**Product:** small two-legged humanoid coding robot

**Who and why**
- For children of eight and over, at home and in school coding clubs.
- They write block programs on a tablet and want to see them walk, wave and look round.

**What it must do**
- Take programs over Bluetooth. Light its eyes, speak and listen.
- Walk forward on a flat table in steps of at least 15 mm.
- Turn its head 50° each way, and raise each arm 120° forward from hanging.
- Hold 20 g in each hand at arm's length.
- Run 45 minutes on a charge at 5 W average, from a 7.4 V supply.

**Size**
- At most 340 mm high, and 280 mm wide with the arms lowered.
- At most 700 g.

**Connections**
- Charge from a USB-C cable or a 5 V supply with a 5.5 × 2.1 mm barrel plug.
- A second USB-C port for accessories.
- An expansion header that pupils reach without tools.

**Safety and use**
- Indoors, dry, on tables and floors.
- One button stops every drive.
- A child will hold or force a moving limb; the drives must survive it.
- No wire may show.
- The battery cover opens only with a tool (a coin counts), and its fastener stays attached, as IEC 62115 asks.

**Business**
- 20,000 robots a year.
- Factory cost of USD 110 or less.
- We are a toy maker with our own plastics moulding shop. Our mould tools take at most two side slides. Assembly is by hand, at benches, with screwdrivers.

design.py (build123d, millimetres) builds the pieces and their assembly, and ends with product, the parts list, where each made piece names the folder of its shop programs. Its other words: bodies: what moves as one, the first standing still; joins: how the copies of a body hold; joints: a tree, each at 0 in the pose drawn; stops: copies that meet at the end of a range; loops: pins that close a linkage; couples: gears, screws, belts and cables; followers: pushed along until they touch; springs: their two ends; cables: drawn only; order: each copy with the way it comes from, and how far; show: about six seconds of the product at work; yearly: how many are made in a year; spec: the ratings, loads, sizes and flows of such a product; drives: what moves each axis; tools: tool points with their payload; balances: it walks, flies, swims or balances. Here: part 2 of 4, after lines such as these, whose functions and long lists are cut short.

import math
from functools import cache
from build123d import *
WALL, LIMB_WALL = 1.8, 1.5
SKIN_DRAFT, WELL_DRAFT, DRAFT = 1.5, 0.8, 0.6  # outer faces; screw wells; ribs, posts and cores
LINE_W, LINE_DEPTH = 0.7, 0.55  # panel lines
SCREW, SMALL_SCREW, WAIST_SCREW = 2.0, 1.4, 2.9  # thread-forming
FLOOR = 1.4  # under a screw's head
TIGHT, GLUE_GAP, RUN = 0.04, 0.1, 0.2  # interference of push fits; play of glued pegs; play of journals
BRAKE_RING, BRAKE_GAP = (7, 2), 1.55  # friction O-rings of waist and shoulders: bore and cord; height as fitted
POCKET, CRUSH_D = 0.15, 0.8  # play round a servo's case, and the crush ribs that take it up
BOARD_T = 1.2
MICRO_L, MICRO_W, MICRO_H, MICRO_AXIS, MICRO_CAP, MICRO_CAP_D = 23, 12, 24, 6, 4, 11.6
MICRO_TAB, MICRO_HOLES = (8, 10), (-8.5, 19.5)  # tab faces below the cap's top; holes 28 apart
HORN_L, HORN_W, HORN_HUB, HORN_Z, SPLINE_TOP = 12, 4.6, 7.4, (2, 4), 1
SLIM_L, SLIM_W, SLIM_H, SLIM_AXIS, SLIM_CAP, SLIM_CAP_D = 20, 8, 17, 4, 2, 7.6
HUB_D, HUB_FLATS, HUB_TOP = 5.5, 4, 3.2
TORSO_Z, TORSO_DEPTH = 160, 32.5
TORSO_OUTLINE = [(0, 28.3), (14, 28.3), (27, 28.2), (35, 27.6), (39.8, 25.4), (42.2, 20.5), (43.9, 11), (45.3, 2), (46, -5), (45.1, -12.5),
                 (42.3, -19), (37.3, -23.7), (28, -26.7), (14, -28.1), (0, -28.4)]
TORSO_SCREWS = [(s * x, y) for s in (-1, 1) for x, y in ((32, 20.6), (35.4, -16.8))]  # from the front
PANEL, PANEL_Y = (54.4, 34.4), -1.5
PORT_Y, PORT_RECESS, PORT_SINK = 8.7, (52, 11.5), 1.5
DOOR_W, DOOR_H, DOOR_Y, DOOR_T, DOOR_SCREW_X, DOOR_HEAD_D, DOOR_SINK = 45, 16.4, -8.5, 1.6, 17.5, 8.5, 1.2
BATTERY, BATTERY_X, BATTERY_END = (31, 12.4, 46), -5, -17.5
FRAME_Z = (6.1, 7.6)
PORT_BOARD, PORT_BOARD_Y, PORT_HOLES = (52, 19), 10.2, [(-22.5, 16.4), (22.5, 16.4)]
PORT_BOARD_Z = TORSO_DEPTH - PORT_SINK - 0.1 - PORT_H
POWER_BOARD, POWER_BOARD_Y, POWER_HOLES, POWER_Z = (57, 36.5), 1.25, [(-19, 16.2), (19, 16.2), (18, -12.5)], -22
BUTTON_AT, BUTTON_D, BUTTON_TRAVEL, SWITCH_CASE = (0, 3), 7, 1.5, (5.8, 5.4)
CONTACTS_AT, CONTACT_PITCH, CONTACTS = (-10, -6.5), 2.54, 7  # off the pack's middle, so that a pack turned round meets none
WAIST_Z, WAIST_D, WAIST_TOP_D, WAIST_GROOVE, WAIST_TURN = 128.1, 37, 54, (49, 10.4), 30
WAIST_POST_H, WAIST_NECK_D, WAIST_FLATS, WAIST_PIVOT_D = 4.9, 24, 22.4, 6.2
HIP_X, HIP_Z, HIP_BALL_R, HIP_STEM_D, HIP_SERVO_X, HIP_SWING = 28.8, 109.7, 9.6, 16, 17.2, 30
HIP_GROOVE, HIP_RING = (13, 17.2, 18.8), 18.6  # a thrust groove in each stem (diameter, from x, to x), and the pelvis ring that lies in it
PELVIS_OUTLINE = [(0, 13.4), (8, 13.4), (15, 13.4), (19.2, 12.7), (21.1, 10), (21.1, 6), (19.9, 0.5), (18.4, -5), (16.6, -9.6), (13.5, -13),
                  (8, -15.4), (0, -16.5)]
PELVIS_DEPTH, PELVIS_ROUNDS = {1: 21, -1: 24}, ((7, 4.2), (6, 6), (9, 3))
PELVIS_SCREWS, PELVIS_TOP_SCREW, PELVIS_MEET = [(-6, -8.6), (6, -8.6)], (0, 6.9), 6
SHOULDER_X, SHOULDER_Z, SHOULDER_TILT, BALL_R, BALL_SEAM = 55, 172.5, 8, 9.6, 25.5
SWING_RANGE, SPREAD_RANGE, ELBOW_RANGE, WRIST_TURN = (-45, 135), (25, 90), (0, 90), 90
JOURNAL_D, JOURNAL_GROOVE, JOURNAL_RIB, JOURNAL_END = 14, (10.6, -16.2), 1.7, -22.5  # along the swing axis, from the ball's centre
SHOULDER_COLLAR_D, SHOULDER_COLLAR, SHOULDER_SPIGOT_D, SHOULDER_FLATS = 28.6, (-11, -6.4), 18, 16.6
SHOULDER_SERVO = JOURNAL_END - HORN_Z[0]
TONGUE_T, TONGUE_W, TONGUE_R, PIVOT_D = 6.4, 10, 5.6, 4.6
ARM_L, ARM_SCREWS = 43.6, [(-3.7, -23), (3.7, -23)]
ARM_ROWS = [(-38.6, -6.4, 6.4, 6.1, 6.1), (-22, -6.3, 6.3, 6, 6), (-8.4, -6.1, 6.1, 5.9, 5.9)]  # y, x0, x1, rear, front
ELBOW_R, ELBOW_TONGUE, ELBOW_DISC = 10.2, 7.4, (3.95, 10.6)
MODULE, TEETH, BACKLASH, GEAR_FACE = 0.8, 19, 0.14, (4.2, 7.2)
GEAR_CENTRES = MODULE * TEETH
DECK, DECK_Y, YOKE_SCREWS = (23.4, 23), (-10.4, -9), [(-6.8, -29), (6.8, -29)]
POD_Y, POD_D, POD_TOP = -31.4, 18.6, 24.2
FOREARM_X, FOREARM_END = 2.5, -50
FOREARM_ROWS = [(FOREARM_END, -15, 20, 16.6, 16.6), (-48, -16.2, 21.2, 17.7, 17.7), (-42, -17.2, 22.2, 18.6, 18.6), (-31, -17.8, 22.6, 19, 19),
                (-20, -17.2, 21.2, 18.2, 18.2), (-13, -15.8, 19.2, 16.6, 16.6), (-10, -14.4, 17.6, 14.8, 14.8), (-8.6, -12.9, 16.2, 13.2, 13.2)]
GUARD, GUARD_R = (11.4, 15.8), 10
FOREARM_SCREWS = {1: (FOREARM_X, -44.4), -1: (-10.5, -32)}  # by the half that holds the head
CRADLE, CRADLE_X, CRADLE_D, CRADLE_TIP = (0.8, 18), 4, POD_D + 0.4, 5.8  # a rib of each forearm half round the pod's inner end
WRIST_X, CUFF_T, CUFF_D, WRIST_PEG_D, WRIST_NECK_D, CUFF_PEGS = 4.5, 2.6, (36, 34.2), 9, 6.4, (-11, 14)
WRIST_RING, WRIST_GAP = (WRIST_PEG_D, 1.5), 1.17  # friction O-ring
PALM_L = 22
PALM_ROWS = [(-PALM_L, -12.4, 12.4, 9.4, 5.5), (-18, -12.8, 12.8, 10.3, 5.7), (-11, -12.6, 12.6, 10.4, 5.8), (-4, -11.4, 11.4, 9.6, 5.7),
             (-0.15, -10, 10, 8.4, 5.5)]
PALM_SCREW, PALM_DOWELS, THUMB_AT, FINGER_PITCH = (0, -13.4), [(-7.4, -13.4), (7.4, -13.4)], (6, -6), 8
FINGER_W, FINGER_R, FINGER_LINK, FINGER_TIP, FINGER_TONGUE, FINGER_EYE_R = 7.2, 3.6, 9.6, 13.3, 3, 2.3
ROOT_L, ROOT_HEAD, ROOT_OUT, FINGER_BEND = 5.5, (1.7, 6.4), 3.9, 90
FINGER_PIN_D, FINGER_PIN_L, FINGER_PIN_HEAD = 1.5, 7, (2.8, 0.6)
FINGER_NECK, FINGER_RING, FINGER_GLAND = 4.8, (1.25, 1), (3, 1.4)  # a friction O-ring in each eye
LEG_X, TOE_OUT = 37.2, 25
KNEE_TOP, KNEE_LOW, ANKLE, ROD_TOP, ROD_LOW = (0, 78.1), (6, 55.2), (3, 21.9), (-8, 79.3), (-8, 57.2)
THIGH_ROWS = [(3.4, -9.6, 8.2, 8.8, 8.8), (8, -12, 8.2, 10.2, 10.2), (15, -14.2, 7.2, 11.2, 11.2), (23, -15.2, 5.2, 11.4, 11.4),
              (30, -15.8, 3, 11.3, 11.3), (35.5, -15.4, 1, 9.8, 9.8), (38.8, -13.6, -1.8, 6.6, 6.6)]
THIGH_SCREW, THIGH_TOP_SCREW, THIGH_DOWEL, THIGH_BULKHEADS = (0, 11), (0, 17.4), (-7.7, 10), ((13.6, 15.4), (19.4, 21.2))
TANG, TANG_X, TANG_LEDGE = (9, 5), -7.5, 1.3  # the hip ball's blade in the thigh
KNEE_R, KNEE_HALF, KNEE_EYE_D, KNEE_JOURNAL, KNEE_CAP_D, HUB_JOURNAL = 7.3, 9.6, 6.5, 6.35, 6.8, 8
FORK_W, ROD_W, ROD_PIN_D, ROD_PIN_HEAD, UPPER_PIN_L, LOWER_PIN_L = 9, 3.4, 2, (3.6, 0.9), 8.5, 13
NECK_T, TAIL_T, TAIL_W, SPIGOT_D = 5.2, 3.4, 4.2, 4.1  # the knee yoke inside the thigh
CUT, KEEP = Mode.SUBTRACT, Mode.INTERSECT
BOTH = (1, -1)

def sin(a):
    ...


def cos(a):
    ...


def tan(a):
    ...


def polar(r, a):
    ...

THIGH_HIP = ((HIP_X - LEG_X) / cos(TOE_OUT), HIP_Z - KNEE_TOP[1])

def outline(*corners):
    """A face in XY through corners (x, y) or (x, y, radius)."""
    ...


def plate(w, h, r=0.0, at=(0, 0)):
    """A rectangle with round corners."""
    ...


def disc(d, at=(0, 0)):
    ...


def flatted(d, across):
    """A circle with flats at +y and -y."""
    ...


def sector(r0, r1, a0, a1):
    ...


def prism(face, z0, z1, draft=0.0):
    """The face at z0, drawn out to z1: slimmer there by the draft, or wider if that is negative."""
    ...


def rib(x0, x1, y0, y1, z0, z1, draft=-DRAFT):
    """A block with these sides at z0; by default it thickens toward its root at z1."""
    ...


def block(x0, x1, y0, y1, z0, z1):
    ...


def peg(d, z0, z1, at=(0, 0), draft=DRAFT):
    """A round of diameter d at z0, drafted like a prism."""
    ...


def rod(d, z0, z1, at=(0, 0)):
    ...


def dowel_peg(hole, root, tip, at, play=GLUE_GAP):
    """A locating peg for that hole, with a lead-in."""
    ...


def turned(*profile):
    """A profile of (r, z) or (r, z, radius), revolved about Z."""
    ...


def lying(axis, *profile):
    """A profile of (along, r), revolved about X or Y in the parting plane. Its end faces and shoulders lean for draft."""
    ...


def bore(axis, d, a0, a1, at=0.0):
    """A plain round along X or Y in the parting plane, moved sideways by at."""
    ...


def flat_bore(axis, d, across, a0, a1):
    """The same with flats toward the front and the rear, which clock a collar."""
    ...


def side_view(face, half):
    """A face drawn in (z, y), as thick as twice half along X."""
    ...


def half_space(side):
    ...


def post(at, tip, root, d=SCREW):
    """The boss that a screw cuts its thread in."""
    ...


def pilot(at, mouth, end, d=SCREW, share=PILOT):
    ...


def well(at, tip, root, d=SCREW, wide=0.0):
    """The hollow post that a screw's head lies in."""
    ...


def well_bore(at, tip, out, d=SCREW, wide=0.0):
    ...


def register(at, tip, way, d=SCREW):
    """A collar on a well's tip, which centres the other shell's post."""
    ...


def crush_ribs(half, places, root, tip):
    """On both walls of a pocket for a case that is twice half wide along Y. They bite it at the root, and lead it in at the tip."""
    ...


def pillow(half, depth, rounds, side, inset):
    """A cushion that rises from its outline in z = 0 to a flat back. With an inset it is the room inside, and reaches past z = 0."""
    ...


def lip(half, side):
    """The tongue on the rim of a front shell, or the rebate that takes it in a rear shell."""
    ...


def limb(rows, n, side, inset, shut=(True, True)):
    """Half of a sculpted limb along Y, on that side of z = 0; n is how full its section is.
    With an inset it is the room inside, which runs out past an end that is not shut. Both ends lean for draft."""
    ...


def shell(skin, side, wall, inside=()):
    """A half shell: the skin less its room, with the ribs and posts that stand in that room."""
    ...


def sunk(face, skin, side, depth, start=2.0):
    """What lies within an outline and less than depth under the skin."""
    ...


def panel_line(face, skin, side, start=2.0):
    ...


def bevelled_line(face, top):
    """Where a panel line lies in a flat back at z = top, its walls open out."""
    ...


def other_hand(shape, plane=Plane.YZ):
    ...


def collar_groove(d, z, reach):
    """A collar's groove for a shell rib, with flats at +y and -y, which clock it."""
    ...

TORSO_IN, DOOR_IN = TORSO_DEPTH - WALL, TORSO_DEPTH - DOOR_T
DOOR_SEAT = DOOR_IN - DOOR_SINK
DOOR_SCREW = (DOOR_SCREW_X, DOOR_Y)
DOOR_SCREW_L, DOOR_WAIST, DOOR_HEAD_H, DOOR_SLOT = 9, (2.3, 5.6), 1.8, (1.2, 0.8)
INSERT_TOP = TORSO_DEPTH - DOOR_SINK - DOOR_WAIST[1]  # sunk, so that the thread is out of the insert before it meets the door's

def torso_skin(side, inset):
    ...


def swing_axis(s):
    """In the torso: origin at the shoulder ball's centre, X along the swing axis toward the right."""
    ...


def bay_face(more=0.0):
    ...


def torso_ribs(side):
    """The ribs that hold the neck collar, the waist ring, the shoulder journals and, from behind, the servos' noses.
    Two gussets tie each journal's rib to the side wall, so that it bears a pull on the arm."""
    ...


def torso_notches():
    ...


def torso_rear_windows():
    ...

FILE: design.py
def make_torso_rear():
    inside = [*torso_ribs(1), prism(plate(PORT_RECESS[0] + 2.4, PORT_RECESS[1] + 5, 3.5, (0, PORT_Y - 1.3)), TORSO_IN - PORT_SINK, 34),
              prism(plate(DOOR_W + 2.4, DOOR_H + 3, 3, (1.2, DOOR_Y)), DOOR_IN - 1.3, 34), prism(bay_face(1.35), FRAME_Z[1], 34, -DRAFT),
              rod(DOOR_HEAD_D + 4.2, DOOR_SEAT - 1.2, 34, DOOR_SCREW), peg(7, INSERT_TOP - 6.2, 34, DOOR_SCREW, -DRAFT),
              *(post(at, FRAME_Z[1], 34) for at in TORSO_SCREWS), *(post(at, PORT_BOARD_Z, 34) for at in PORT_HOLES)]
    with BuildPart() as piece:
        add(shell(torso_skin, 1, WALL, inside))
        add(lip(TORSO_OUTLINE, 1), mode=CUT)
        add(bevelled_line(plate(*PANEL, 4, (0, PANEL_Y)), TORSO_DEPTH), mode=CUT)
        add([*torso_notches(), *torso_rear_windows()], mode=CUT)
        add([*(pilot(at, FRAME_Z[1], FRAME_Z[1] + 8.5) for at in TORSO_SCREWS), *(pilot(at, PORT_BOARD_Z, TORSO_IN - 0.5) for at in PORT_HOLES)], mode=CUT)
    return piece.part


def torso_front_windows():
    return [*(well_bore(at, FRAME_Z[0], -35) for at in TORSO_SCREWS), rod(BUTTON_D + 0.5, -TORSO_IN, -35, BUTTON_AT)]


def make_torso_front():
    with BuildPart() as piece:
        add(shell(torso_skin, -1, WALL, [*torso_ribs(-1), *(well(at, FRAME_Z[0], -35) for at in TORSO_SCREWS)]))
        add([well(at, FRAME_Z[0], 0) for at in TORSO_SCREWS])
        add(lip(TORSO_OUTLINE, -1))
        add(bevelled_line(plate(46, 32, 6, (0, 1)), TORSO_DEPTH).mirror(Plane.XY), mode=CUT)
        add([*torso_notches(), *torso_front_windows()], mode=CUT)
    return piece.part


SERVO_SEAT = MICRO_AXIS - MICRO_L - POCKET


def servo_pocket(s, more=0.0):
    """Round a shoulder servo's case: open to the rear, and wider there."""
    a0, a1, half = SHOULDER_SERVO - MICRO_H - POCKET - more, SHOULDER_SERVO - MICRO_CAP + POCKET + more, MICRO_W / 2 + POCKET + more
    return swing_axis(s) * rib(s * a0, s * a1, -half, half, SERVO_SEAT - more, FRAME_Z[1])


def frame_pockets():
    nose, tab = SHOULDER_SERVO - MICRO_CAP, [SHOULDER_SERVO - z for z in MICRO_TAB]
    arms = [tool for s in BOTH for tool in (
        servo_pocket(s),
        swing_axis(s) * rib(s * (nose - 1), s * (nose + 3), -MICRO_W / 2 - POCKET, MICRO_W / 2 + POCKET, -MICRO_AXIS - 0.1, FRAME_Z[1]),
        swing_axis(s) * rib(s * (nose - 1), s * (nose + 3), -2.8, 2.8, -8.9, 0),
        swing_axis(s) * block(s * (tab[0] + POCKET), s * (tab[1] - POCKET), -MICRO_W / 2 - 0.05, MICRO_W / 2 + 0.05, SERVO_SEAT - 1.2, SERVO_SEAT + 1))]
    return [*arms, prism(bay_face(), BATTERY_END, FRAME_Z[1], -DRAFT),
            prism(plate(CONTACTS * CONTACT_PITCH + 0.6, 3, 1, CONTACTS_AT), BATTERY_END - 1.2, BATTERY_END + 1)]


def make_torso_frame():
    (x_top, y_top), (x_low, y_low) = TORSO_SCREWS[2:]
    edge = [(20, 18.8), (x_top - 3.2, 18.8), (x_top - 3.2, y_top + 3.2, 2), (x_top + 3.2, y_top + 3.2, 3), (x_top + 3.2, y_top - 3.4, 2), (26.2, y_top - 3.4),
            (28.2, -1), (x_low + 3.2, y_low + 4, 4), (x_low + 3.2, y_low - 3.2, 3), (x_low - 4, y_low - 3.2), (x_low - 6, y_low - 1.8)]
    with BuildPart() as piece:
        add(prism(outline(*edge, *((-c[0], *c[1:]) for c in edge[::-1])), *FRAME_Z))
        add([*(servo_pocket(s, 1.2) for s in BOTH), prism(bay_face(1.2), BATTERY_END - 1.2, FRAME_Z[1], -DRAFT)])
        add(rib(-21.5, 11.5, -2, 1.6, SERVO_SEAT - 1.2, FRAME_Z[1]))
        add([post(at, POWER_Z, FRAME_Z[0]) for at in POWER_HOLES])
        add(rib(-21.6, -20.2, DOOR_Y - 5, DOOR_Y - 1, POWER_Z, BATTERY_END - 1))  # the power board's fourth foot
        add(rib(-6, 6, 0.9, 2.2, PORT_BOARD_Z - BOARD_T - 0.1, FRAME_Z[1]))  # backs the port board when a plug is pushed in
        add(frame_pockets(), mode=CUT)
        add([swing_axis(s) * r for s in BOTH for r in crush_ribs(MICRO_W / 2, [s * (SHOULDER_SERVO - a) for a in (13, 21)], SERVO_SEAT, FRAME_Z[0] - 1)])
        add([pilot(at, POWER_Z, POWER_Z + 8.5) for at in POWER_HOLES], mode=CUT)
        add([rod(SCREW + 0.3, 5, 9, at) for at in TORSO_SCREWS], mode=CUT)
        add([prism(plate(6, 13, 2, (0, 9.5)), 5, 9), *(prism(plate(4.5, 9, 2, (s * 26, -8.5)), 5, 9) for s in BOTH)], mode=CUT)  # cable ways
    return piece.part


def door_moulding():
    """X and Y from the door's middle."""
    hook = -DOOR_W / 2
    with BuildPart() as piece:
        with BuildSketch(Plane.XY.offset(DOOR_IN)):
            RectangleRounded(DOOR_W, DOOR_H, 2)
        extrude(amount=DOOR_T)
        fillet(piece.faces().sort_by(Axis.Z)[-1].edges(), 0.4)
        add(rod(DOOR_HEAD_D + 1.5, DOOR_SEAT, DOOR_IN, (DOOR_SCREW_X, 0)))
        add([block(hook, hook + 1.6, -3, 3, TORSO_IN - 1.3, DOOR_IN), block(hook - 1.4, hook + 1.6, -3, 3, TORSO_IN - 1.3, TORSO_IN - 0.27)])
        add([block(x - 0.6, x + 0.6, -4, 4, BATTERY_END + BATTERY[2] + 0.1, DOOR_IN) for x in (BATTERY_X - 8, BATTERY_X + 8)])  # against the battery
        with Locations((DOOR_SCREW_X, 0, TORSO_DEPTH)):
            CounterBoreHole(1.1, DOOR_HEAD_D / 2 + 0.15, DOOR_SINK)
        with BuildSketch(Plane.XY.offset(TORSO_DEPTH)):
            with Locations((DOOR_SCREW_X - 7.2, 0)):
                SlotOverall(4.2, 1.3, rotation=90)
        extrude(amount=-0.5, mode=CUT)
    return piece.part


def make_battery_door():
    with BuildPart() as piece:
        add(door_moulding())
        add(rod(3, DOOR_SEAT, TORSO_DEPTH, (DOOR_SCREW_X, 0)), mode=CUT)  # M3: the screw's waist lies in it, so the screw stays with the door
    return piece.part


def make_door_screw():
    waist, long = DOOR_WAIST[0] / 2, DOOR_WAIST[1]
    with BuildPart() as piece:
        add(turned((0, -DOOR_SCREW_L), (1.2, -DOOR_SCREW_L), (1.5, 0.3 - DOOR_SCREW_L), (1.5, -long), (waist, -long), (waist, 0), (DOOR_HEAD_D / 2, 0),
                   (DOOR_HEAD_D / 2, DOOR_HEAD_H, 0.4), (0, DOOR_HEAD_H)))
        add(block(-5, 5, -DOOR_SLOT[0] / 2, DOOR_SLOT[0] / 2, DOOR_HEAD_H - DOOR_SLOT[1], 3), mode=CUT)
    return piece.part


# ---------------------------------------------------------------- waist
WAIST_FLOOR, WAIST_LUG = 1.6, 9  # the stop lug's half angle


def waist_arch(rise, d):
    """The scoop under the ring's front and rear, outside the drum."""
    return Pos(0, 0, rise - 30) * Rot(90, 0, 0) * rod(70.4, -40, 40) - peg(d, -40, 12, draft=-DRAFT)


def make_waist_ring():
    r, z = WAIST_TOP_D / 2, WAIST_GROOVE[1]
    with BuildPart() as hollow:
        add(turned((0, WAIST_FLOOR), (21.9, WAIST_FLOOR), (22.6, 7), (22.8, z + 2.2), (0, z + 2.2)))
        add(waist_arch(1.6, WAIST_D - 4), mode=CUT)
    with BuildPart() as piece:
        add(turned((0, 0), (23, 0, 1.2), (r - 0.05, 8), (r, z), (r - 0.6, z + 2.2), (0, z + 2.2)))
        add(waist_arch(0, WAIST_D - 0.9), mode=CUT)
        add([hollow.part, collar_groove(*WAIST_GROOVE, 29)], mode=CUT)
        add(rod(WAIST_PIVOT_D + RUN, -1, 3), mode=CUT)
        add([prism(sector(5.6, 11, a - 37, a + 37), -1, 3) for a in (90, 270)], mode=CUT)  # leg looms
        add(prism(sector(7.7, 11.3, -WAIST_TURN - WAIST_LUG, WAIST_TURN + WAIST_LUG), -1, 3), mode=CUT)
    return piece.part


WAIST_GRIP = WAIST_POST_H + 2.6


def waist_post_groove():
    return turned((0, -WAIST_GRIP), (11, -WAIST_GRIP), (20, -WAIST_GRIP - 0.25), (20, 0.25 - WAIST_POST_H), (11, -WAIST_POST_H), (0, -WAIST_POST_H)) \
        - prism(flatted(WAIST_NECK_D, WAIST_FLATS), -10, 0)


def make_waist_post():
    r, pivot, low, floor = WAIST_D / 2, WAIST_PIVOT_D / 2, -WAIST_GRIP - 1.1, 1.5 - WAIST_POST_H
    with BuildPart() as piece:
        add(turned((0, -WAIST_POST_H), (9.7, -WAIST_POST_H), (9.9, low), (13.6, low), (13.6, -WAIST_POST_H), (r, -WAIST_POST_H), (r - 0.1, -0.15, 0.4),
                   (r - 1.8, -0.15), (r - 1.9, floor), (5.45, floor), (5.4, -BRAKE_GAP), (pivot, -BRAKE_GAP), (pivot, WAIST_FLOOR - 0.3),
                   (pivot - 0.3, WAIST_FLOOR + 0.03), (0, WAIST_FLOOR + 0.03)))
        add(waist_post_groove(), mode=CUT)
        add([prism(sector(7.9, 11.1, -25, 25), -0.2, floor, -DRAFT), prism(sector(8, 11, -WAIST_LUG, WAIST_LUG), WAIST_FLOOR, -0.2)])  # stop lug on its foot
        add([prism(sector(5.6, 9.4, a - 42, a + 42), -6, -2) for a in (90, 270)], mode=CUT)
        add(pilot((0, 0), WAIST_FLOOR + 0.03, -WAIST_POST_H - 0.1, WAIST_SCREW), mode=CUT)
    return piece.part


# ---------------------------------------------------------------- pelvis
@cache
def pelvis_skin(side, inset):
    return pillow(PELVIS_OUTLINE, PELVIS_DEPTH[side], PELVIS_ROUNDS, side, inset)


def pelvis_ribs(side):
    """Four cradles for the two hip servos, the ribs that keep them in, and the pads that carry the hips' thrust rings."""
    case_top, half, xs = HIP_SERVO_X - SLIM_CAP + POCKET, SLIM_W / 2 + POCKET, (-11, -5, 5, 11)
    deep = side * ((SLIM_AXIS if side > 0 else SLIM_L - SLIM_AXIS) + POCKET)
    cradles = [rib(x - 0.6, x + 0.6, -7, 5.6, 0, side * 30) - rib(x - 2, x + 2, -half, half, deep, -side) for x in xs]
    return [*cradles, *crush_ribs(SLIM_W / 2, xs, deep, side * 0.5), *(rib(s * (case_top + 0.2), s * 22, -0.6, 0.6, 0, side * 22) for s in BOTH),
            *(rib(s * (HIP_GROOVE[1] + 0.05), s * 23, -9, 8.8, 0, side * 24) for s in BOTH)]


def pelvis_half(side, inside):
    """Each hip ring stands a little proud of the flank under the stem"""
    _, x0, x1 = HIP_GROOVE
    with BuildPart() as half:
        add(shell(pelvis_skin, side, WALL, [*pelvis_ribs(side), *inside]))
        add([(bore("X", HIP_RING, s * (x0 - 1.2), s * (x1 + 0.1)) & block(-30, 30, -12, 0, 0, side * 12)) - pelvis_skin(side, WALL - 0.4) for s in BOTH])
    return half.part


def pelvis_notches():
    d, x0, x1 = HIP_GROOVE
    stem, root = HIP_STEM_D / 2 + 0.1, d / 2 + 0.1
    hips = [lying("X", *((s * x, r) for x, r in ((14.5, 0), (24, 0), (24, stem), (x1 - 0.05, stem), (x1 - 0.1, root), (x0 + 0.1, root), (x0 + 0.05, stem),
                                                 (14.5, stem)))) for s in BOTH]
    return [flat_bore("Y", WAIST_NECK_D + 0.2, WAIST_FLATS + 0.15, 10, 16), *hips]


def make_pelvis_rear():
    panel = [(7.4, 4.4, 1), (9.3, 1.8, 2), (12.2, 0.6, 1), (11.8, -5.6, 20), (7, -20)]
    inside = [*(post(at, PELVIS_MEET, 25) for at in PELVIS_SCREWS), post(PELVIS_TOP_SCREW, PELVIS_MEET, 25, SMALL_SCREW)]
    with BuildPart() as piece:
        add(pelvis_half(1, inside))
        add(lip(PELVIS_OUTLINE, 1), mode=CUT)
        face = outline(*panel, *((-c[0], *c[1:]) for c in panel[::-1]))
        add([panel_line(face, pelvis_skin, 1, 15), bevelled_line(face, PELVIS_DEPTH[1])], mode=CUT)
        add([*pelvis_notches(), *(peg(6.6, PELVIS_MEET, -1, at, -WELL_DRAFT) for at in PELVIS_SCREWS)], mode=CUT)
        add([*(pilot(at, PELVIS_MEET, 14.5) for at in PELVIS_SCREWS), pilot(PELVIS_TOP_SCREW, PELVIS_MEET, 11.5, SMALL_SCREW)], mode=CUT)
    return piece.part


def pelvis_front_windows():
    return [*(well_bore(at, PELVIS_MEET, -26) for at in PELVIS_SCREWS), well_bore(PELVIS_TOP_SCREW, PELVIS_MEET, -26, SMALL_SCREW)]


def make_pelvis_front():
    wells = [*((at, SCREW) for at in PELVIS_SCREWS), (PELVIS_TOP_SCREW, SMALL_SCREW)]
    with BuildPart() as piece:
        add(pelvis_half(-1, [well(at, PELVIS_MEET, -26, d) for at, d in wells]))
        add([well(at, PELVIS_MEET, 0, d) for at, d in wells])
        add(lip(PELVIS_OUTLINE, -1))
        add([*pelvis_notches(), *pelvis_front_windows()], mode=CUT)
    return piece.part


# ================================================================ arms
ARM_SLOT = [a - SHOULDER_TILT for a in SPREAD_RANGE]  # from the ball's own -Y
CHEEK, BRAKE_FLOOR = TONGUE_T / 2 + 0.05, TONGUE_T / 2 + BRAKE_GAP - 0.05


def make_shoulder_collar():
    """Z outward along the swing axis, from the ball's centre."""
    r, (z0, z1), spigot, inner = SHOULDER_COLLAR_D / 2, SHOULDER_COLLAR, SHOULDER_SPIGOT_D / 2, JOURNAL_D / 2 + 0.1
    with BuildPart() as piece:
        add(turned((inner + 0.3, z0 - 2.8), (spigot - 0.35, z0 - 2.8), (spigot - 0.05, z0 - 2.4), (spigot, z0), (spigot + 1, z0), (spigot + 1.05, z1 - 1.4),
                   (r - 1.6, z1 - 1.4),
                   (r - 1.4, z0), (r, z0), (r - 0.2, z1, 1.4), (inner, z1), (inner + 0.08, z0 - 2.4)))
        add([rib(s * SHOULDER_FLATS / 2, s * 9.5, -9, 9, z0, z0 - 3) for s in BOTH], mode=CUT)
    return piece.part


def ball_slot(side):
    """The fan that the upper arm's tongue sweeps; its ends stop the spread."""
    (a0, a1), half = ARM_SLOT, TONGUE_W / 2 + 0.02
    edge = lambda a, s, far: (far * sin(a) + s * half * cos(a), -far * cos(a) + s * half * sin(a))
    fan = outline(edge(a0, -1, 0), edge(a0, -1, 13), (11, -11), edge(a1, 1.3, 13), edge(a1, 1.15, 7.2), edge(a1, 1, 6.8), edge(a1, 1, 0))
    return prism((fan + disc(2 * TONGUE_R + 0.9)).faces()[0], -side, side * CHEEK)


def ball_hollows(side):
    """Slot, cable way and horn pocket: all open to the parting face."""
    groove = JOURNAL_GROOVE[1]
    way = lying("X", (JOURNAL_END + 3.3, 0), (-4, 0), (-4, 3.6), (-7, 5.2), (groove + 2.6, 5.2), (groove + 2.6, 3.8), (JOURNAL_END + 3.3, 3.8))
    return [ball_slot(side), way, prism(outline((-8, 0), (-6.8, -4.4), (-4.8, -7), (-2, -8.3), (0, -4)), -side, side * 1.1),
            block(JOURNAL_END - 1, JOURNAL_END + 2.1, -8, 8, -side, side * (HORN_W / 2 + 0.03)), bore("X", HORN_HUB + 0.2, JOURNAL_END - 1, JOURNAL_END + 2.15),
            bore("Y", 2, 0, -9, groove - 2.6)]


def ball_half(side):
    r, (groove_d, groove), neck, wide = JOURNAL_D / 2, JOURNAL_GROOVE, SHOULDER_COLLAR[1] + 0.1, JOURNAL_RIB / 2 + 0.2
    with BuildPart() as half:
        add(Rot(0, 90, 0) * Solid.make_sphere(BALL_R) & block(neck + 1, 12, -12, 12, -12, 12))
        seam = Rot(0, 0, BALL_SEAM) * bore("Y", 24, -0.4, 0.4)
        add(seam - Solid.make_sphere(BALL_R - LINE_DEPTH), mode=CUT)
        add(lying("X", (JOURNAL_END, 0), (-3.5, 0), (-3.5, 8.6), (neck, 8.6), (neck, r), (groove + wide, r), (groove + wide, groove_d / 2),
                  (groove - wide, groove_d / 2), (groove - wide, r), (JOURNAL_END + 0.4, r), (JOURNAL_END, r - 0.4)))
        add(half_space(side), mode=KEEP)
        add(ball_hollows(side), mode=CUT)
    return half.part


@cache
def make_right_ball_rear():
    with BuildPart() as piece:
        add(ball_half(1))
        add(rod(BRAKE_RING[0] + 2 * BRAKE_RING[1] + 0.6, 0, BRAKE_FLOOR), mode=CUT)
        add(peg(PIVOT_D, BRAKE_FLOOR, -CHEEK - 0.6))
        add(pilot((0, 0), -CHEEK - 0.6, 7.6), mode=CUT)
    return piece.part


BALL_SCREW_Z = -CHEEK - 0.6 - FLOOR


@cache
def make_right_ball_front():
    with BuildPart() as piece:
        add(ball_half(-1))
        add([rod(PIVOT_D - 0.02, 0, -CHEEK - 0.6), well_bore((0, 0), -CHEEK - 0.6, -11)], mode=CUT)
    return piece.part


def make_left_ball_rear():
    return other_hand(make_right_ball_rear())


def make_left_ball_front():
    return other_hand(make_right_ball_front())


@cache
def arm_skin(side, inset):
    return limb(ARM_ROWS, 2.8, side, inset, (False, False))


def elbow_drum(r, half):
    return Pos(0, -ARM_L) * bore("X", 2 * r, -half, half)


def arm_clearances(side):
    """Room for the shoulder ball and the two elbow discs."""
    discs = [Pos(0, -ARM_L) * bore("X", 2 * ELBOW_R + 0.6, s * (ELBOW_TONGUE / 2 - 0.3), s * 12) for s in BOTH]
    return [peg(2 * BALL_R + 0.3, -side, side * 8, draft=-DRAFT), *discs]


def arm_hollows(side):
    """The tube, the elbow tongue's hollow, and the cable's ways in and out."""
    tube = Pos(0, -22.6) * lying("Y", (-10.4, 0), (11, 0), (11, 4.6), (-8.4, 4.8), (-10.4, 2.4)) - [peg(4.7, -side, side * 7, at, -DRAFT) for at in ARM_SCREWS]
    return [tube, elbow_drum(ELBOW_R - 1.5, ELBOW_TONGUE / 2 - WALL), block(-0.9, 0.9, -ARM_L + 7, -6, -side, side * 0.8),
            side_view(plate(1.6, 2.6, 0.8, (0, -6.3)), 6), block(-5, 5, -ARM_L - 8, -ARM_L - 4.4, -side, side * 1.6),
            Pos(0, -ARM_L) * Rot(0, 90, 0) * prism(flatted(HUB_D + 0.04, HUB_FLATS + 0.02), -5, 5)]


def arm_half(side):
    with BuildPart() as half:
        add(arm_skin(side, 0))
        add(arm_clearances(side), mode=CUT)
        add(elbow_drum(ELBOW_R - 0.2, ELBOW_TONGUE / 2) & half_space(side))
        add(prism((disc(2 * TONGUE_R) + plate(TONGUE_W, 11, at=(0, -5.5))).faces()[0], 0, side * TONGUE_T / 2))
        add([*arm_hollows(side), rod(PIVOT_D + RUN, -4, 4)], mode=CUT)
    return half.part


ARM_SCREW_Z = FLOOR + 0.8


def arm_screw_holes():
    return [peg(2.8, ARM_SCREW_Z, 8, at, -DRAFT) + rod(1.6, 0.8, 8, at) for at in ARM_SCREWS]


def arm_sockets():
    return [peg(3, 0, 0.8, at) for at in ARM_SCREWS]


def make_upper_arm_rear():
    with BuildPart() as piece:
        add(arm_half(1))
        add([sunk(plate(0.4, 21, at=(x, -21)), arm_skin, 1, 0.3) for x, _ in ARM_SCREWS], mode=CUT)  # fine lines through the screw holes
        add([*arm_screw_holes(), *arm_sockets()], mode=CUT)
    return piece.part


def make_upper_arm_front():
    with BuildPart() as piece:
        add(arm_half(-1))
        add([dowel_peg(3, 0, 0.7, at) for at in ARM_SCREWS])
        add([pilot(at, 0.7, -4, SMALL_SCREW) for at in ARM_SCREWS], mode=CUT)
    return piece.part


# ---------------------------------------------------------------- elbow: a pinion on the forearm's servo rolls round a gear on the upper arm
def gear_face():
    """Involute spur gear, 20 degrees, with a tooth on +X."""
    pitch = MODULE * TEETH / 2
    base, tip, root = pitch * cos(20), pitch + MODULE, pitch - 1.25 * MODULE
    involute = lambda r: math.degrees(math.sqrt(max(r * r / base**2 - 1, 0)) - math.acos(min(base / r, 1)))
    half = lambda r: 90 / TEETH - math.degrees(BACKLASH / 4 / pitch) + involute(pitch) - involute(r)
    edges = []
    for a in (k * 360 / TEETH for k in range(TEETH)):
        at = lambda r, s: polar(r, a + s * half(r))
        edges += [Edge.make_line(at(root, -1), at(base, -1)), Edge.make_three_point_arc(at(base, -1), at(pitch + 0.1, -1), at(tip, -1)),
                  Edge.make_line(at(tip, -1), at(tip, 1)),
                  Edge.make_three_point_arc(at(tip, 1), at(pitch + 0.1, 1), at(base, 1)), Edge.make_line(at(base, 1), at(root, 1)),
                  Edge.make_line(at(root, 1), polar(root, a + 360 / TEETH - half(root)))]
    return Face(Wire(edges))


GEAR_STUB, GEAR_JOURNAL = (4, 9), (3.8, -8.6)  # diameter, end
ELBOW_SERVO_Z = GEAR_FACE[0] - 1


def gear_stub():
    d, end = GEAR_STUB
    return turned((0, GEAR_FACE[1]), (d / 2, GEAR_FACE[1]), (d / 2, end - 0.3), (d / 2 - 0.3, end), (0, end))


def make_elbow_gear():
    d, end = GEAR_JOURNAL
    with BuildPart() as piece:
        add([prism(gear_face(), *GEAR_FACE), gear_stub(), rod(8, ELBOW_TONGUE / 2 + 0.02, GEAR_FACE[0])])
        add(Rot(0, 0, 90) * prism(flatted(HUB_D + 0.04, HUB_FLATS + 0.04), GEAR_FACE[0], -ELBOW_TONGUE / 2, 0.5))
        add(peg(d, -ELBOW_TONGUE / 2, end + 0.3) + peg(d - 0.1, end + 0.3, end, draft=45))
        add(peg(2, GEAR_STUB[1], -2), mode=CUT)
    return piece.part


def make_elbow_pinion():
    with BuildPart() as piece:
        add([prism(gear_face(), *GEAR_FACE), gear_stub(), rod(7.6, ELBOW_SERVO_Z + 0.2, GEAR_FACE[0])])
        add(prism(flatted(HUB_D - TIGHT, HUB_FLATS - TIGHT), ELBOW_SERVO_Z, ELBOW_SERVO_Z + HUB_TOP), mode=CUT)
        add(rod(1.8, 5, 10), mode=CUT)
    return piece.part


def elbow_disc(side, at=0.0):
    z0, z1 = ELBOW_DISC
    return Pos(0, at) * turned((0, side * z0), (ELBOW_R, side * z0), (ELBOW_R - 0.15, side * z1, 2.2), (0, side * z1))


def deck_half(side):
    """The black lid of the forearm's mouth."""
    w, d = DECK
    face = outline((-w / 2, 0), (w / 2, 0), (w / 2 - 0.3, d / 2, 6), (-w / 2 + 0.3, d / 2, 6))
    return Pos(0, DECK_Y[0]) * Rot(-90, 0, 0) * prism(face if side < 0 else face.mirror(Plane.XZ), -1, 3) & rib(-20, 20, *DECK_Y, 0, side * 12, DRAFT)


def tongue_room(side):
    return peg(2 * ELBOW_R + 0.05, side * ELBOW_DISC[0], -side, draft=-DRAFT)


def inner_yoke_hollows():
    floor, hub = -ELBOW_DISC[1] + 1.4, -GEAR_FACE[1] - 0.15
    cases = [peg(2 * ELBOW_R - 2.5, 1, floor, (0, y)) - peg(6.6, hub, floor, (0, y), -DRAFT) for y in (0, -GEAR_CENTRES)]
    bores = [rod(GEAR_STUB[0] + RUN, hub, -GEAR_STUB[1] - 0.15, (0, y)) for y in (0, -GEAR_CENTRES)]
    return [*cases, *bores, tongue_room(-1), block(-SLIM_W / 2 - POCKET, SLIM_W / 2 + POCKET, -33, -20, 1, SLIM_CAP - ELBOW_SERVO_Z - 0.1)]


def inner_yoke_wells():
    return [well_bore(at, 0, -12, SMALL_SCREW) for at in YOKE_SCREWS]

def make_inner_elbow_yoke():
    """Z outward along the elbow axis; only the disc and the deck show."""
    with BuildPart() as piece:
        add([elbow_disc(-1), elbow_disc(-1, -GEAR_CENTRES), peg(2 * ELBOW_R + 0.1, 0, -ELBOW_DISC[0], (0, -GEAR_CENTRES)), deck_half(-1)])
        add([prism(plate(5, 11, 2.4, (x, y + 3)), 0, -FLOOR) for x, y in YOKE_SCREWS])
        add([*inner_yoke_hollows(), *inner_yoke_wells()], mode=CUT)
        add(turned((2.9, -11), (2.9, -ELBOW_DISC[1] + 0.5), (4.2, -ELBOW_DISC[1] + 0.5), (4.9, -11)), mode=CUT)
    return piece.part


def outer_yoke_hollows():
    floor, case = ELBOW_DISC[1] - 1.4, SLIM_H - ELBOW_SERVO_Z + 0.05
    top, half = SLIM_AXIS - GEAR_CENTRES + 0.05, SLIM_W / 2 + POCKET
    cup = peg(2 * ELBOW_R - 2.6, 0, floor) - peg(6.4, ELBOW_DISC[0] + 0.1, floor, draft=-DRAFT) - rib(-half - 1.2, half + 1.2, -12, top + 1.2, 14, 0)
    pod = peg(POD_D - 2.4, -1, POD_TOP - 1.5, (0, POD_Y)) - [post(at, -1, POD_TOP, SMALL_SCREW) for at in YOKE_SCREWS]
    return [cup, pod, tongue_room(1), rod(GEAR_JOURNAL[0] + RUN, 0, -GEAR_JOURNAL[1] + 0.3), rib(-half, half, top - SLIM_L - POCKET, top, case, -1),
            *(prism(sector(6, 15, a - 8, a + 8), 7.6, -1, -DRAFT) for a in (-52, -128)),
            rib(-7, 7, -19.6, -16.6, 7.6, -1)]  # the last three for the servo's lead


def make_outer_elbow_yoke():
    """It carries the elbow servo, and the round pod that shows through the forearm's side."""
    top, half = SLIM_AXIS - GEAR_CENTRES + 1.25, SLIM_W / 2 + POCKET + 1.2
    with BuildPart() as piece:
        add([elbow_disc(1), deck_half(1), rib(-half, half, POD_Y, top, SLIM_H - ELBOW_SERVO_Z + 1.3, 0)])
        add(Pos(0, POD_Y) * turned((0, 0), (POD_D / 2 + 0.2, 0), (POD_D / 2 - 0.1, POD_TOP - 0.5, 1.8), (4, POD_TOP), (0, POD_TOP)))
        add(outer_yoke_hollows(), mode=CUT)
        add([Rot(0, 0, -90) * r for r in crush_ribs(SLIM_W / 2, (GEAR_CENTRES + 0.4, GEAR_CENTRES + 6), SLIM_H - ELBOW_SERVO_Z + 0.05, 1)])
        add([pilot(at, 0, 5.5, SMALL_SCREW) for at in YOKE_SCREWS], mode=CUT)
    return piece.part


# ---------------------------------------------------------------- forearm: Y up from the elbow axis
@cache
def forearm_skin(side, inset):
    return limb(FOREARM_ROWS, 2.35, side, inset)


def forearm_notches():
    w, d = DECK
    mouth = outline((-d / 2 - 0.25, 0), (-d / 2 - 0.1, -w / 2 - 0.15, 6), (d / 2 + 0.1, -w / 2 - 0.15, 6), (d / 2 + 0.25, 0), (d / 2 + 0.1, w / 2 + 0.15, 6),
                    (-d / 2 - 0.1, w / 2 + 0.15, 6))
    return [Rot(90, 0, 0) * prism(mouth, 7, 12.5), Pos(0, POD_Y) * bore("X", POD_D + 0.2, 15, 28), bore("X", 2 * GUARD_R - 3, 10, GUARD[1] - 1.5),
            block(10, 15.3, -13, -9.8, -5.5, 5.5),
            bore("Y", WRIST_NECK_D + RUN, FOREARM_END - 1, FOREARM_END + 2.5, WRIST_X),
            *(bore("Y", 2.6, FOREARM_END - 1, FOREARM_END + 2.5, x) for x in CUFF_PEGS)]


def forearm_half(side, inside):
    with BuildPart() as half:
        add(shell(forearm_skin, side, LIMB_WALL, inside))
        guard = lying("X", (GUARD[0], 0), (GUARD[1], 0), (GUARD[1], GUARD_R, 1.6), (GUARD[0], GUARD_R, 0.6))
        add((guard + Pos(0.05, -3) * guard) & block(0, 20, -9.9, 12, 0, side * 12))
        add(forearm_notches(), mode=CUT)
    return half.part


FOREARM_MEET = {1: 8, -1: -8}


def forearm_well(side):
    return well_bore(FOREARM_SCREWS[side], FOREARM_MEET[side], side * 22, SMALL_SCREW)


def forearm_posts(side):
    """A well for this half's screw, and a post for the other's."""
    own = FOREARM_SCREWS[side], FOREARM_MEET[side]
    return [well(*own, side * 22, SMALL_SCREW) + register(*own, -side, SMALL_SCREW), post(FOREARM_SCREWS[-side], FOREARM_MEET[-side], side * 22, SMALL_SCREW)]


def pod_cradle(side):
    """With the hole in the flank it holds the elbow yoke square in the forearm."""
    return Pos(0, POD_Y) * (prism(plate(*CRADLE, at=(CRADLE_X, 0)), side * CRADLE_TIP, side * 22, -DRAFT) - bore("X", CRADLE_D, 0, POD_TOP))


def forearm(side, panel):
    at, tip = FOREARM_SCREWS[-side], FOREARM_MEET[-side]
    with BuildPart() as piece:
        add(forearm_half(side, [*forearm_posts(side), pod_cradle(side)]))
        add(post(at, tip, 0, SMALL_SCREW))
        add([forearm_well(side), pilot(at, tip, tip + side * 5.5, SMALL_SCREW)], mode=CUT)
        if panel:
            add(panel_line(outline((-10.2, -4), (-10.2, -12.5), (-9, -24.4, 3), (6.4, -24.4, 3), (7.6, -12.5), (7.6, -4)), forearm_skin, side) & block(-20, 20,
                    -30, -12, 0, 30), mode=CUT)
            # the inner panel's line keeps off the flank, where it would lock in the mould
            add(panel_line(outline((-12.2, -8), (-12.8, -27, 1.5), (-22, -27), (-22, -8)), forearm_skin, side) & block(-16.2, 0, -30, -17, 0, 30), mode=CUT)
            add([sunk(plate(4.6, 2.4, 0.4, (-1.4, -15.4)), forearm_skin, side, LINE_DEPTH), sunk(disc(1.8, (-13.6, -15)), forearm_skin, side, LINE_DEPTH)],
                mode=CUT)
    return piece.part


@cache
def make_right_forearm_rear():
    return forearm(1, True)


@cache
def make_right_forearm_front():
    return forearm(-1, False)


def make_left_forearm_rear():
    return other_hand(make_right_forearm_rear())


def make_left_forearm_front():
    return other_hand(make_right_forearm_front())


WRIST_LUG = (7.4, 9.3, 25)  # from and to the axis; its angle


def make_cuff():
    """Z toward the hand from the forearm's end, round the wrist axis; X outward."""
    centre, (r0, r1, wide) = FOREARM_X - WRIST_X, WRIST_LUG
    with BuildPart() as piece:
        with BuildSketch():
            with Locations((centre, 0)):
                Ellipse(CUFF_D[0] / 2, CUFF_D[1] / 2)
        extrude(amount=CUFF_T)
        fillet(piece.faces().sort_by(Axis.Z)[-1].edges(), 1.2)
        with BuildSketch():
            with Locations((centre, 0)):
                Ellipse(CUFF_D[0] / 2 - 1.5, CUFF_D[1] / 2 - 1.5)
            Circle(r1 + 1.6, mode=CUT)
        extrude(amount=CUFF_T - 1.4, mode=CUT)
        add([rod(2.4, CUFF_T - 1, -1.2, (x - WRIST_X, 0)) + peg(2.4, -1.2, -1.6, (x - WRIST_X, 0), 35) for x in CUFF_PEGS])
        add([rod(WRIST_PEG_D + RUN, -1, 4), rod(WRIST_RING[0] + 2 * WRIST_RING[1] + 0.5, CUFF_T + 0.15 - WRIST_GAP, 4)], mode=CUT)
        add(prism(sector(r0 - RUN, r1 + RUN, -90 - WRIST_TURN, -90 + WRIST_TURN + wide), CUFF_T - 1.2, 4), mode=CUT)
    return piece.part


# ---------------------------------------------------------------- hand: Y up from the cuff, Z toward the back of the hand
FINGER_XS = (-FINGER_PITCH, 0, FINGER_PITCH)
KNUCKLE_Y, THUMB_Z = -PALM_L - ROOT_OUT, -9.9


@cache
def palm_skin(side, inset):
    return limb(PALM_ROWS, 3.2 if side > 0 else 5, side, inset)


def root_window(at):
    return plate(FINGER_TONGUE + 0.1, FINGER_NECK + 0.1, at=at)


def palm_notches():
    fingers = [Pos(x, KNUCKLE_Y) * Rot(-90, 0, 0) * prism(root_window((0, 0)), 2, ROOT_L + 0.1) for x in FINGER_XS]
    return [*fingers, bore("Y", 3.6, -3, CUFF_T + 1.8)]


def palm_half(side, inside):
    r, neck, end = WRIST_PEG_D / 2, WRIST_NECK_D / 2, CUFF_T + LIMB_WALL + 0.03
    backing, bosses = KNUCKLE_Y + ROOT_L + ROOT_HEAD[0] + 0.05, [peg(3.4, 0, side * 12, at, -DRAFT) for at in PALM_DOWELS]
    with BuildPart() as half:
        add(shell(palm_skin, side, LIMB_WALL, [rib(-14, 14, backing, backing + 1.1, 0, side * 12), *bosses, *inside]))
        add(lying("Y", (-1, 0), (end + 1.4, 0), (end + 1.4, r, 0.3), (end, r), (end, neck), (CUFF_T - 0.1, neck), (CUFF_T - 0.1, r),
                  (-1, r)) & half_space(side))
        add(palm_notches(), mode=CUT)
    return half.part


def hand_well():
    return well_bore(PALM_SCREW, 0, 12, SMALL_SCREW)


def make_hand_back():
    r0, r1, wide = WRIST_LUG
    x, y = THUMB_AT
    with BuildPart() as piece:
        add(palm_half(1, [well(PALM_SCREW, 0, 12, SMALL_SCREW), *(rib(s * x - 0.6, s * x + 0.6, y - 2.5, y + 2.5, -2.5, 12) for s in BOTH)]))
        add([rib(s * x - 0.6, s * x + 0.6, y - 2.5, y + 2.5, THUMB_Z + ROOT_L + ROOT_HEAD[0], 0) for s in BOTH])  # behind either hand's thumb
        add(Rot(90, 0, 0) * prism(outline((r0, 0), (r1, 0), polar(r1, wide), (r0, r0 * tan(wide))), -1, 1))  # stop lug
        add([hand_well(), *(rod(1.6, 0, 2.4, at) for at in PALM_DOWELS)], mode=CUT)
    return piece.part


def thumb_window():
    return prism(root_window(THUMB_AT), THUMB_Z + ROOT_L, -8)


@cache
def make_right_palm():
    with BuildPart() as piece:
        add(palm_half(-1, [post(PALM_SCREW, 0, -8, SMALL_SCREW)]))
        add([dowel_peg(1.6, 0, 2, at, 0.15) for at in PALM_DOWELS])
        add([thumb_window(), prism(plate(FINGER_TONGUE + 0.2, ROOT_HEAD[1] + 0.4, at=THUMB_AT), THUMB_Z + ROOT_L, 0), pilot(PALM_SCREW, 0, -4.5, SMALL_SCREW)],
            mode=CUT)
    return piece.part


def make_left_palm():
    return other_hand(make_right_palm())


def tongue_face(back):
    edge = [(0, FINGER_EYE_R), (math.copysign(2, back), FINGER_NECK / 2), (back, FINGER_NECK / 2)]
    return (disc(2 * FINGER_EYE_R) + outline(*edge, *((x, -y) for x, y in edge[::-1]))).faces()[0]


def eye_bore():
    """Along Z: free on the pin, with the gland of the O-ring that keeps the finger where it is set."""
    d, deep = FINGER_GLAND
    return rod(FINGER_PIN_D + 0.15, -5, 5) + rod(d, FINGER_TONGUE / 2 - deep, 5)


def make_finger_root():
    """X along the finger from the knuckle pin, Z along that pin."""
    with BuildPart() as piece:
        with BuildSketch():
            add(tongue_face(-ROOT_L))
            with Locations((-ROOT_L - ROOT_HEAD[0] / 2, 0)):
                RectangleRounded(*ROOT_HEAD, 0.4)
        extrude(amount=FINGER_TONGUE / 2, both=True)
        add(eye_bore(), mode=CUT)
    return piece.part


def finger_body(face, half_height, edge):
    """A finger's side outline (along, toward its back), as wide as the finger and drafted from its middle."""
    with BuildPart() as body:
        add(Rot(90, 0, 0) * prism(face, -FINGER_W / 2 - 0.04, FINGER_W / 2 + 0.04))
        fillet(body.faces().filter_by(Axis.Y).edges(), edge)
        add(rib(-20, 20, -FINGER_W / 2, FINGER_W / 2, 0, half_height + 1, DRAFT) + rib(-20, 20, -FINGER_W / 2, FINGER_W / 2, 0, -half_height - 1, DRAFT),
            mode=KEEP)
    return body.part


def link_slots():
    half, top = (FINGER_TONGUE + RUN) / 2, FINGER_NECK / 2 + 0.03
    return [rib(a, b, -half, half, top, -5, -DRAFT) for a, b in ((-5, top), (FINGER_LINK - top, FINGER_LINK + 5))]


def pin_hole(x):  # the pin's knurl bites into it
    return Pos(x, 0) * Rot(90, 0, 0) * rod(FINGER_PIN_D - TIGHT, -5, 5)


def make_finger_link():
    """X along the finger from the knuckle pin, Y along that pin, Z toward the back of the finger."""
    with BuildPart() as piece:
        add(finger_body(plate(FINGER_LINK + 2 * FINGER_R, 2 * FINGER_R, FINGER_R, (FINGER_LINK / 2, 0)), FINGER_R, 0.5))
        add(link_slots(), mode=CUT)
        add([block(a, b, -1.6, 1.6, 0, 5) for a, b in ((-5, -2.1), (FINGER_LINK + 2.1, FINGER_LINK + 5))], mode=CUT)
        add([pin_hole(0), pin_hole(FINGER_LINK)], mode=CUT)
    return piece.part


def tip_pocket():  # against sink marks
    return prism(plate(FINGER_TIP - FINGER_R - 3.6, FINGER_W - 4.6, 1, ((FINGER_TIP + FINGER_R) / 2, 0)), -2, 5, -DRAFT)


def make_finger_tip():
    start, high = FINGER_R + 0.15, FINGER_R + 0.3
    with BuildPart() as piece:
        with BuildSketch():
            with Locations(((start + FINGER_TIP) / 2, 0)):
                RectangleRounded(FINGER_TIP - start, FINGER_W, 1.5)
        extrude(amount=high, taper=DRAFT)
        fillet(piece.faces().sort_by(Axis.Z)[-1].edges(), 1.1)
        mirror(about=Plane.XY)
        add(Rot(90, 0, 0) * prism(tongue_face(start + 0.5), -FINGER_TONGUE / 2, FINGER_TONGUE / 2))
        add([tip_pocket(), Rot(-90, 0, 0) * eye_bore()], mode=CUT)
    return piece.part


def headed_pin(d, length, head):
    return turned((0, -length), (d / 2 - 0.2, -length), (d / 2, 0.3 - length), (d / 2, 0), (head[0] / 2, 0), (head[0] / 2, head[1], 0.25), (0.55, head[1]),
                  (0.3, head[1] - 0.25), (0, head[1] - 0.25))


def make_finger_pin():
    with BuildPart() as piece:
        add(headed_pin(FINGER_PIN_D, FINGER_PIN_L, FINGER_PIN_HEAD))
    return piece.part


# ================================================================ legs
HIP_BALL_END, HIP_HUB = 6.3, (HIP_SERVO_X + 0.2 - HIP_X, HIP_SERVO_X + HUB_TOP - HIP_X)
HIP_SCREW_Z = HIP_HUB[1] + 1.3


def tang():
    """The hip ball's blade, with a flange on each side of the thigh's upper bulkhead."""
    (long, thick), low, (y0, y1) = TANG, *THIGH_BULKHEADS
    x, z = ((TANG_X - THIGH_HIP[0]) * v for v in (-sin(TOE_OUT), cos(TOE_OUT)))
    steps = [(long / 2, low[0] - 0.3, y1 + 4), (long / 2 + TANG_LEDGE, y0 - 1.9, y0 - 0.1), (long / 2 + TANG_LEDGE, y1 + 0.1, y1 + 4)]
    return [rib(x - half, x + half, a - THIGH_HIP[1], b - THIGH_HIP[1], 0, z + s * thick / 2, DRAFT) for half, a, b in steps for s in BOTH]


def hip_well():
    return peg(11.6, HIP_SCREW_Z, 12, draft=-DRAFT) + rod(2.3, HIP_HUB[1], 0)


def hip_cable_slot():
    """The leg's three servo plugs pass through it one after the other."""
    return prism(plate(5.4, 3.1, 1, (0, 5.05)), 0, -14, -DRAFT) + rib(-2.7, 2.7, 5, 9, HIP_GROOVE[1] - HIP_X, -14)


@cache
def make_right_hip_ball():
    """Z outward along the hip axis, X forward, Y up."""
    start, r = HIP_SERVO_X - SLIM_CAP + 0.3 - HIP_X, HIP_STEM_D / 2
    root, z0, z1 = HIP_GROOVE[0] / 2, HIP_GROOVE[1] - HIP_X, HIP_GROOVE[2] - HIP_X
    with BuildPart() as piece:
        Sphere(HIP_BALL_R)
        add(turned((0, start), (r - 0.5, start), (r - 0.06, start + 0.4), (r - 0.04, z0), (root, z0), (root, z1), (r - 0.04, z1), (r + 0.03, -4), (0, -4)))
        add(tang())
        add(block(-12, 12, -12, 12, HIP_BALL_END, 12), mode=CUT)
        add([rod(SLIM_CAP_D + 0.4, start, HIP_HUB[0]), prism(flatted(HUB_D + 0.04, HUB_FLATS + 0.04), *HIP_HUB), hip_well(), hip_cable_slot()], mode=CUT)
    return piece.part


def make_left_hip_ball():
    return other_hand(make_right_hip_ball(), Plane.XY)


# ---------------------------------------------------------------- thigh: X outward, Y up from the upper knee pivot, Z to the rear
@cache
def thigh_skin(side, inset):
    return limb(THIGH_ROWS, 2.9, side, inset, (False, True))


def thigh_mouth(side):
    """The slanting cut that the hip ball looks out of."""
    return prism(outline((-20, 23), (-13.5, 23, 1), (-10.2, 28.4, 3), (-5, 31.4, 6), (-1, 37.4), (-1, 43), (-20, 43)), 0, side * 14, -1)


def tang_notch(side, y0, y1):
    """A vee in a bulkhead; those of the two halves shut round the hip ball's blade, which stands askew in the toed-out thigh."""
    c, s = cos(TOE_OUT), sin(TOE_OUT)
    corners = [(TANG_X + a * s + b * c, a * c - b * s) for a in (TANG[0] / 2 + 0.05, -TANG[0] / 2 - 0.05) for b in (TANG[1] / 2 + 0.05, -TANG[1] / 2 - 0.05)]
    vee = sorted(sorted(corners, key=lambda p: -side * p[1])[:3])
    mouth = [(x + way * 0.1, -side * 4) for (x, _), way in ((vee[-1], 1), (vee[0], -1))]
    return Rot(90, 0, 0) * prism(outline(*vee, *mouth), -y0, -y1)


def thigh_notches(side):
    tail = [rib(x0, x1, y0 - 0.4, y1 + 0.4, side * TAIL_T / 2, -side)
            for (x0, x1), (y0, y1) in zip(((TANG_X, 3.5), (-TAIL_W / 2 - 0.05, TAIL_W / 2 + 0.05)), THIGH_BULKHEADS)]
    return [Pos(*THIGH_HIP) * Rot(0, 90, 0) * Solid.make_sphere(HIP_BALL_R + 0.15), bore("X", 2 * KNEE_R + 0.6, -14, 14), *tail,
            *(tang_notch(side, y0 - 0.4, y1 + 0.4) for y0, y1 in THIGH_BULKHEADS)]


def fork_notch():
    return block(-FORK_W / 2 - 0.2, FORK_W / 2 + 0.2, 0, 5.4, 0, 14)


def thigh_panel(side):  # a groove on the outer flank would lock in the mould, so the panel stands proud
    edge = outline((0, 12.5), (side * 5.6, 12.5, 1.2), (side * 6.6, 35.5), (0, 35.5))
    return (Pos(4.5, 0) * side_view(edge, 7.5) & thigh_skin(side, -0.4)) - thigh_skin(side, LIMB_WALL / 2)


def thigh_ribs(side):
    """Two bulkheads and the dowel's boss. In front the bulkheads stop short of the outer wall, where the three leads pass."""
    return [*(rib(-18, 9 if side > 0 else 1.6, y0 + 0.05, y1 - 0.05, 0, side * 13) for y0, y1 in THIGH_BULKHEADS), peg(3.4, 0, side * 13, THIGH_DOWEL, -DRAFT)]


SPIGOT_END = -TAIL_T / 2 - 1


@cache
def make_right_thigh_rear():
    (_, low), (high, _) = THIGH_BULKHEADS
    with BuildPart() as piece:
        add(shell(thigh_skin, 1, LIMB_WALL, [*thigh_ribs(1), peg(6, TAIL_T / 2, 13, THIGH_SCREW, -DRAFT), rib(-1.5, 1.5, low - 1, high + 1, TAIL_T / 2, 13)]))
        add(thigh_panel(1))
        add([*thigh_notches(1), thigh_mouth(1), fork_notch()], mode=CUT)
        add([dowel_peg(SPIGOT_D + GLUE_GAP, TAIL_T / 2, SPIGOT_END, THIGH_SCREW), dowel_peg(1.6, 0, -2, THIGH_DOWEL, 0.15)])
        add([pilot(THIGH_SCREW, SPIGOT_END, 6), pilot(THIGH_TOP_SCREW, TAIL_T / 2, 6.4, SMALL_SCREW)], mode=CUT)
    return piece.part


def thigh_wells():
    return [well_bore(THIGH_SCREW, SPIGOT_END - 0.2, -14), well_bore(THIGH_TOP_SCREW, -TAIL_T / 2, -14, SMALL_SCREW)]


def thigh_sockets():
    return [rod(SPIGOT_D + GLUE_GAP, 0, SPIGOT_END - 0.2, THIGH_SCREW), rod(1.6, 0, -2.4, THIGH_DOWEL)]


@cache
def make_right_thigh_front():
    with BuildPart() as piece:
        add(shell(thigh_skin, -1, LIMB_WALL, [*thigh_ribs(-1), well(THIGH_SCREW, -TAIL_T / 2, -13), well(THIGH_TOP_SCREW, -TAIL_T / 2, -13, SMALL_SCREW)]))
        add(thigh_panel(-1))
        add([*thigh_notches(-1), thigh_mouth(-1), *thigh_wells(), *thigh_sockets()], mode=CUT)
    return piece.part


def make_left_thigh_rear():
    return other_hand(make_right_thigh_rear())


def make_left_thigh_front():
    return other_hand(make_right_thigh_front())


FORK_AT = (ROD_TOP[1] - KNEE_TOP[1], KNEE_TOP[0] - ROD_TOP[0])  # y, z
ROD_EYE_R, FORK_GAP = 2.7, ROD_W + 0.3
FORK_FACE = FORK_W / 2 - (FORK_AT[1] - ROD_PIN_HEAD[0] / 2) * tan(0.8)  # where the upper pin's head bears on the drafted cheek
PIN_HOLE_D, LUG_HOLE_D = ROD_PIN_D - TIGHT, ROD_PIN_D - 0.03  # in zinc and in ABS; the pin's knurl bites into them


def fork_gap():
    """Between the cheeks: the rod's eye behind, the leg's leads in front."""
    gap = [rib(-ROD_W / 2, ROD_W / 2, -9, 4.3, 0, s * 12, -1) for s in BOTH]
    return [gap[0] + (rib(-ROD_W / 2, ROD_W / 2, -9, 9, 0, 12, -1) & block(-5, 5, 0, 10, 4.2, 12)), gap[1]]


def knee_yoke_casting():
    """Two cheeks that carry the knee link's journal and the rod's pin, and a tail that suits either thigh."""
    (y, z), eye, lug, neck, tail = FORK_AT, KNEE_EYE_D / 2 + 1.65, 3, NECK_T / 2, TAIL_T / 2
    shoulder, (step, _), (_, top) = THIGH_SCREW[1] - 3.4, *THIGH_BULKHEADS
    web = outline((-neck, 0), (0, y - lug - 0.1), (z, y - lug + 0.03), (z + 0.4, y + lug - 0.06), (5.6, 5, 6), (neck, shoulder - 1.4, 2), (tail, shoulder),
                  (tail, step - 0.3), (-tail, step - 0.3), (-tail, shoulder), (-neck, shoulder - 1))
    tongue = [(TAIL_W / 2 + 1.2, shoulder + 1), (TAIL_W / 2 + 1.2, step), (TAIL_W / 2, step + 3), (TAIL_W / 2, top, 0.8)]
    with BuildPart() as piece:
        add(side_view((web + disc(2 * eye) + disc(2 * lug, (z, y))).faces()[0], FORK_W))
        add(rib(-FORK_W / 2, FORK_W / 2, -9, 12, 0, 12, 0.8) + rib(-FORK_W / 2, FORK_W / 2, -9, 12, 0, -12, 0.8), mode=KEEP)
        add(fork_gap(), mode=CUT)
        add(prism(outline(*tongue, *((-c[0], *c[1:]) for c in tongue[::-1])), -tail, tail))
        add([rod(SPIGOT_D + GLUE_GAP, -3, 3, THIGH_SCREW), rod(SMALL_SCREW + 0.3, -3, 3, THIGH_TOP_SCREW)], mode=CUT)
    return piece.part


def make_knee_yoke():
    with BuildPart() as piece:
        add(knee_yoke_casting())
        add([side_view(disc(KNEE_EYE_D), 6), side_view(disc(PIN_HOLE_D, FORK_AT[::-1]), 6)], mode=CUT)
    return piece.part


def make_upper_rod_pin():
    with BuildPart() as piece:
        add(headed_pin(ROD_PIN_D, UPPER_PIN_L, ROD_PIN_HEAD))
    return piece.part


def make_lower_rod_pin():
    with BuildPart() as piece:
        add(headed_pin(ROD_PIN_D, LOWER_PIN_L, ROD_PIN_HEAD))
    return piece.part
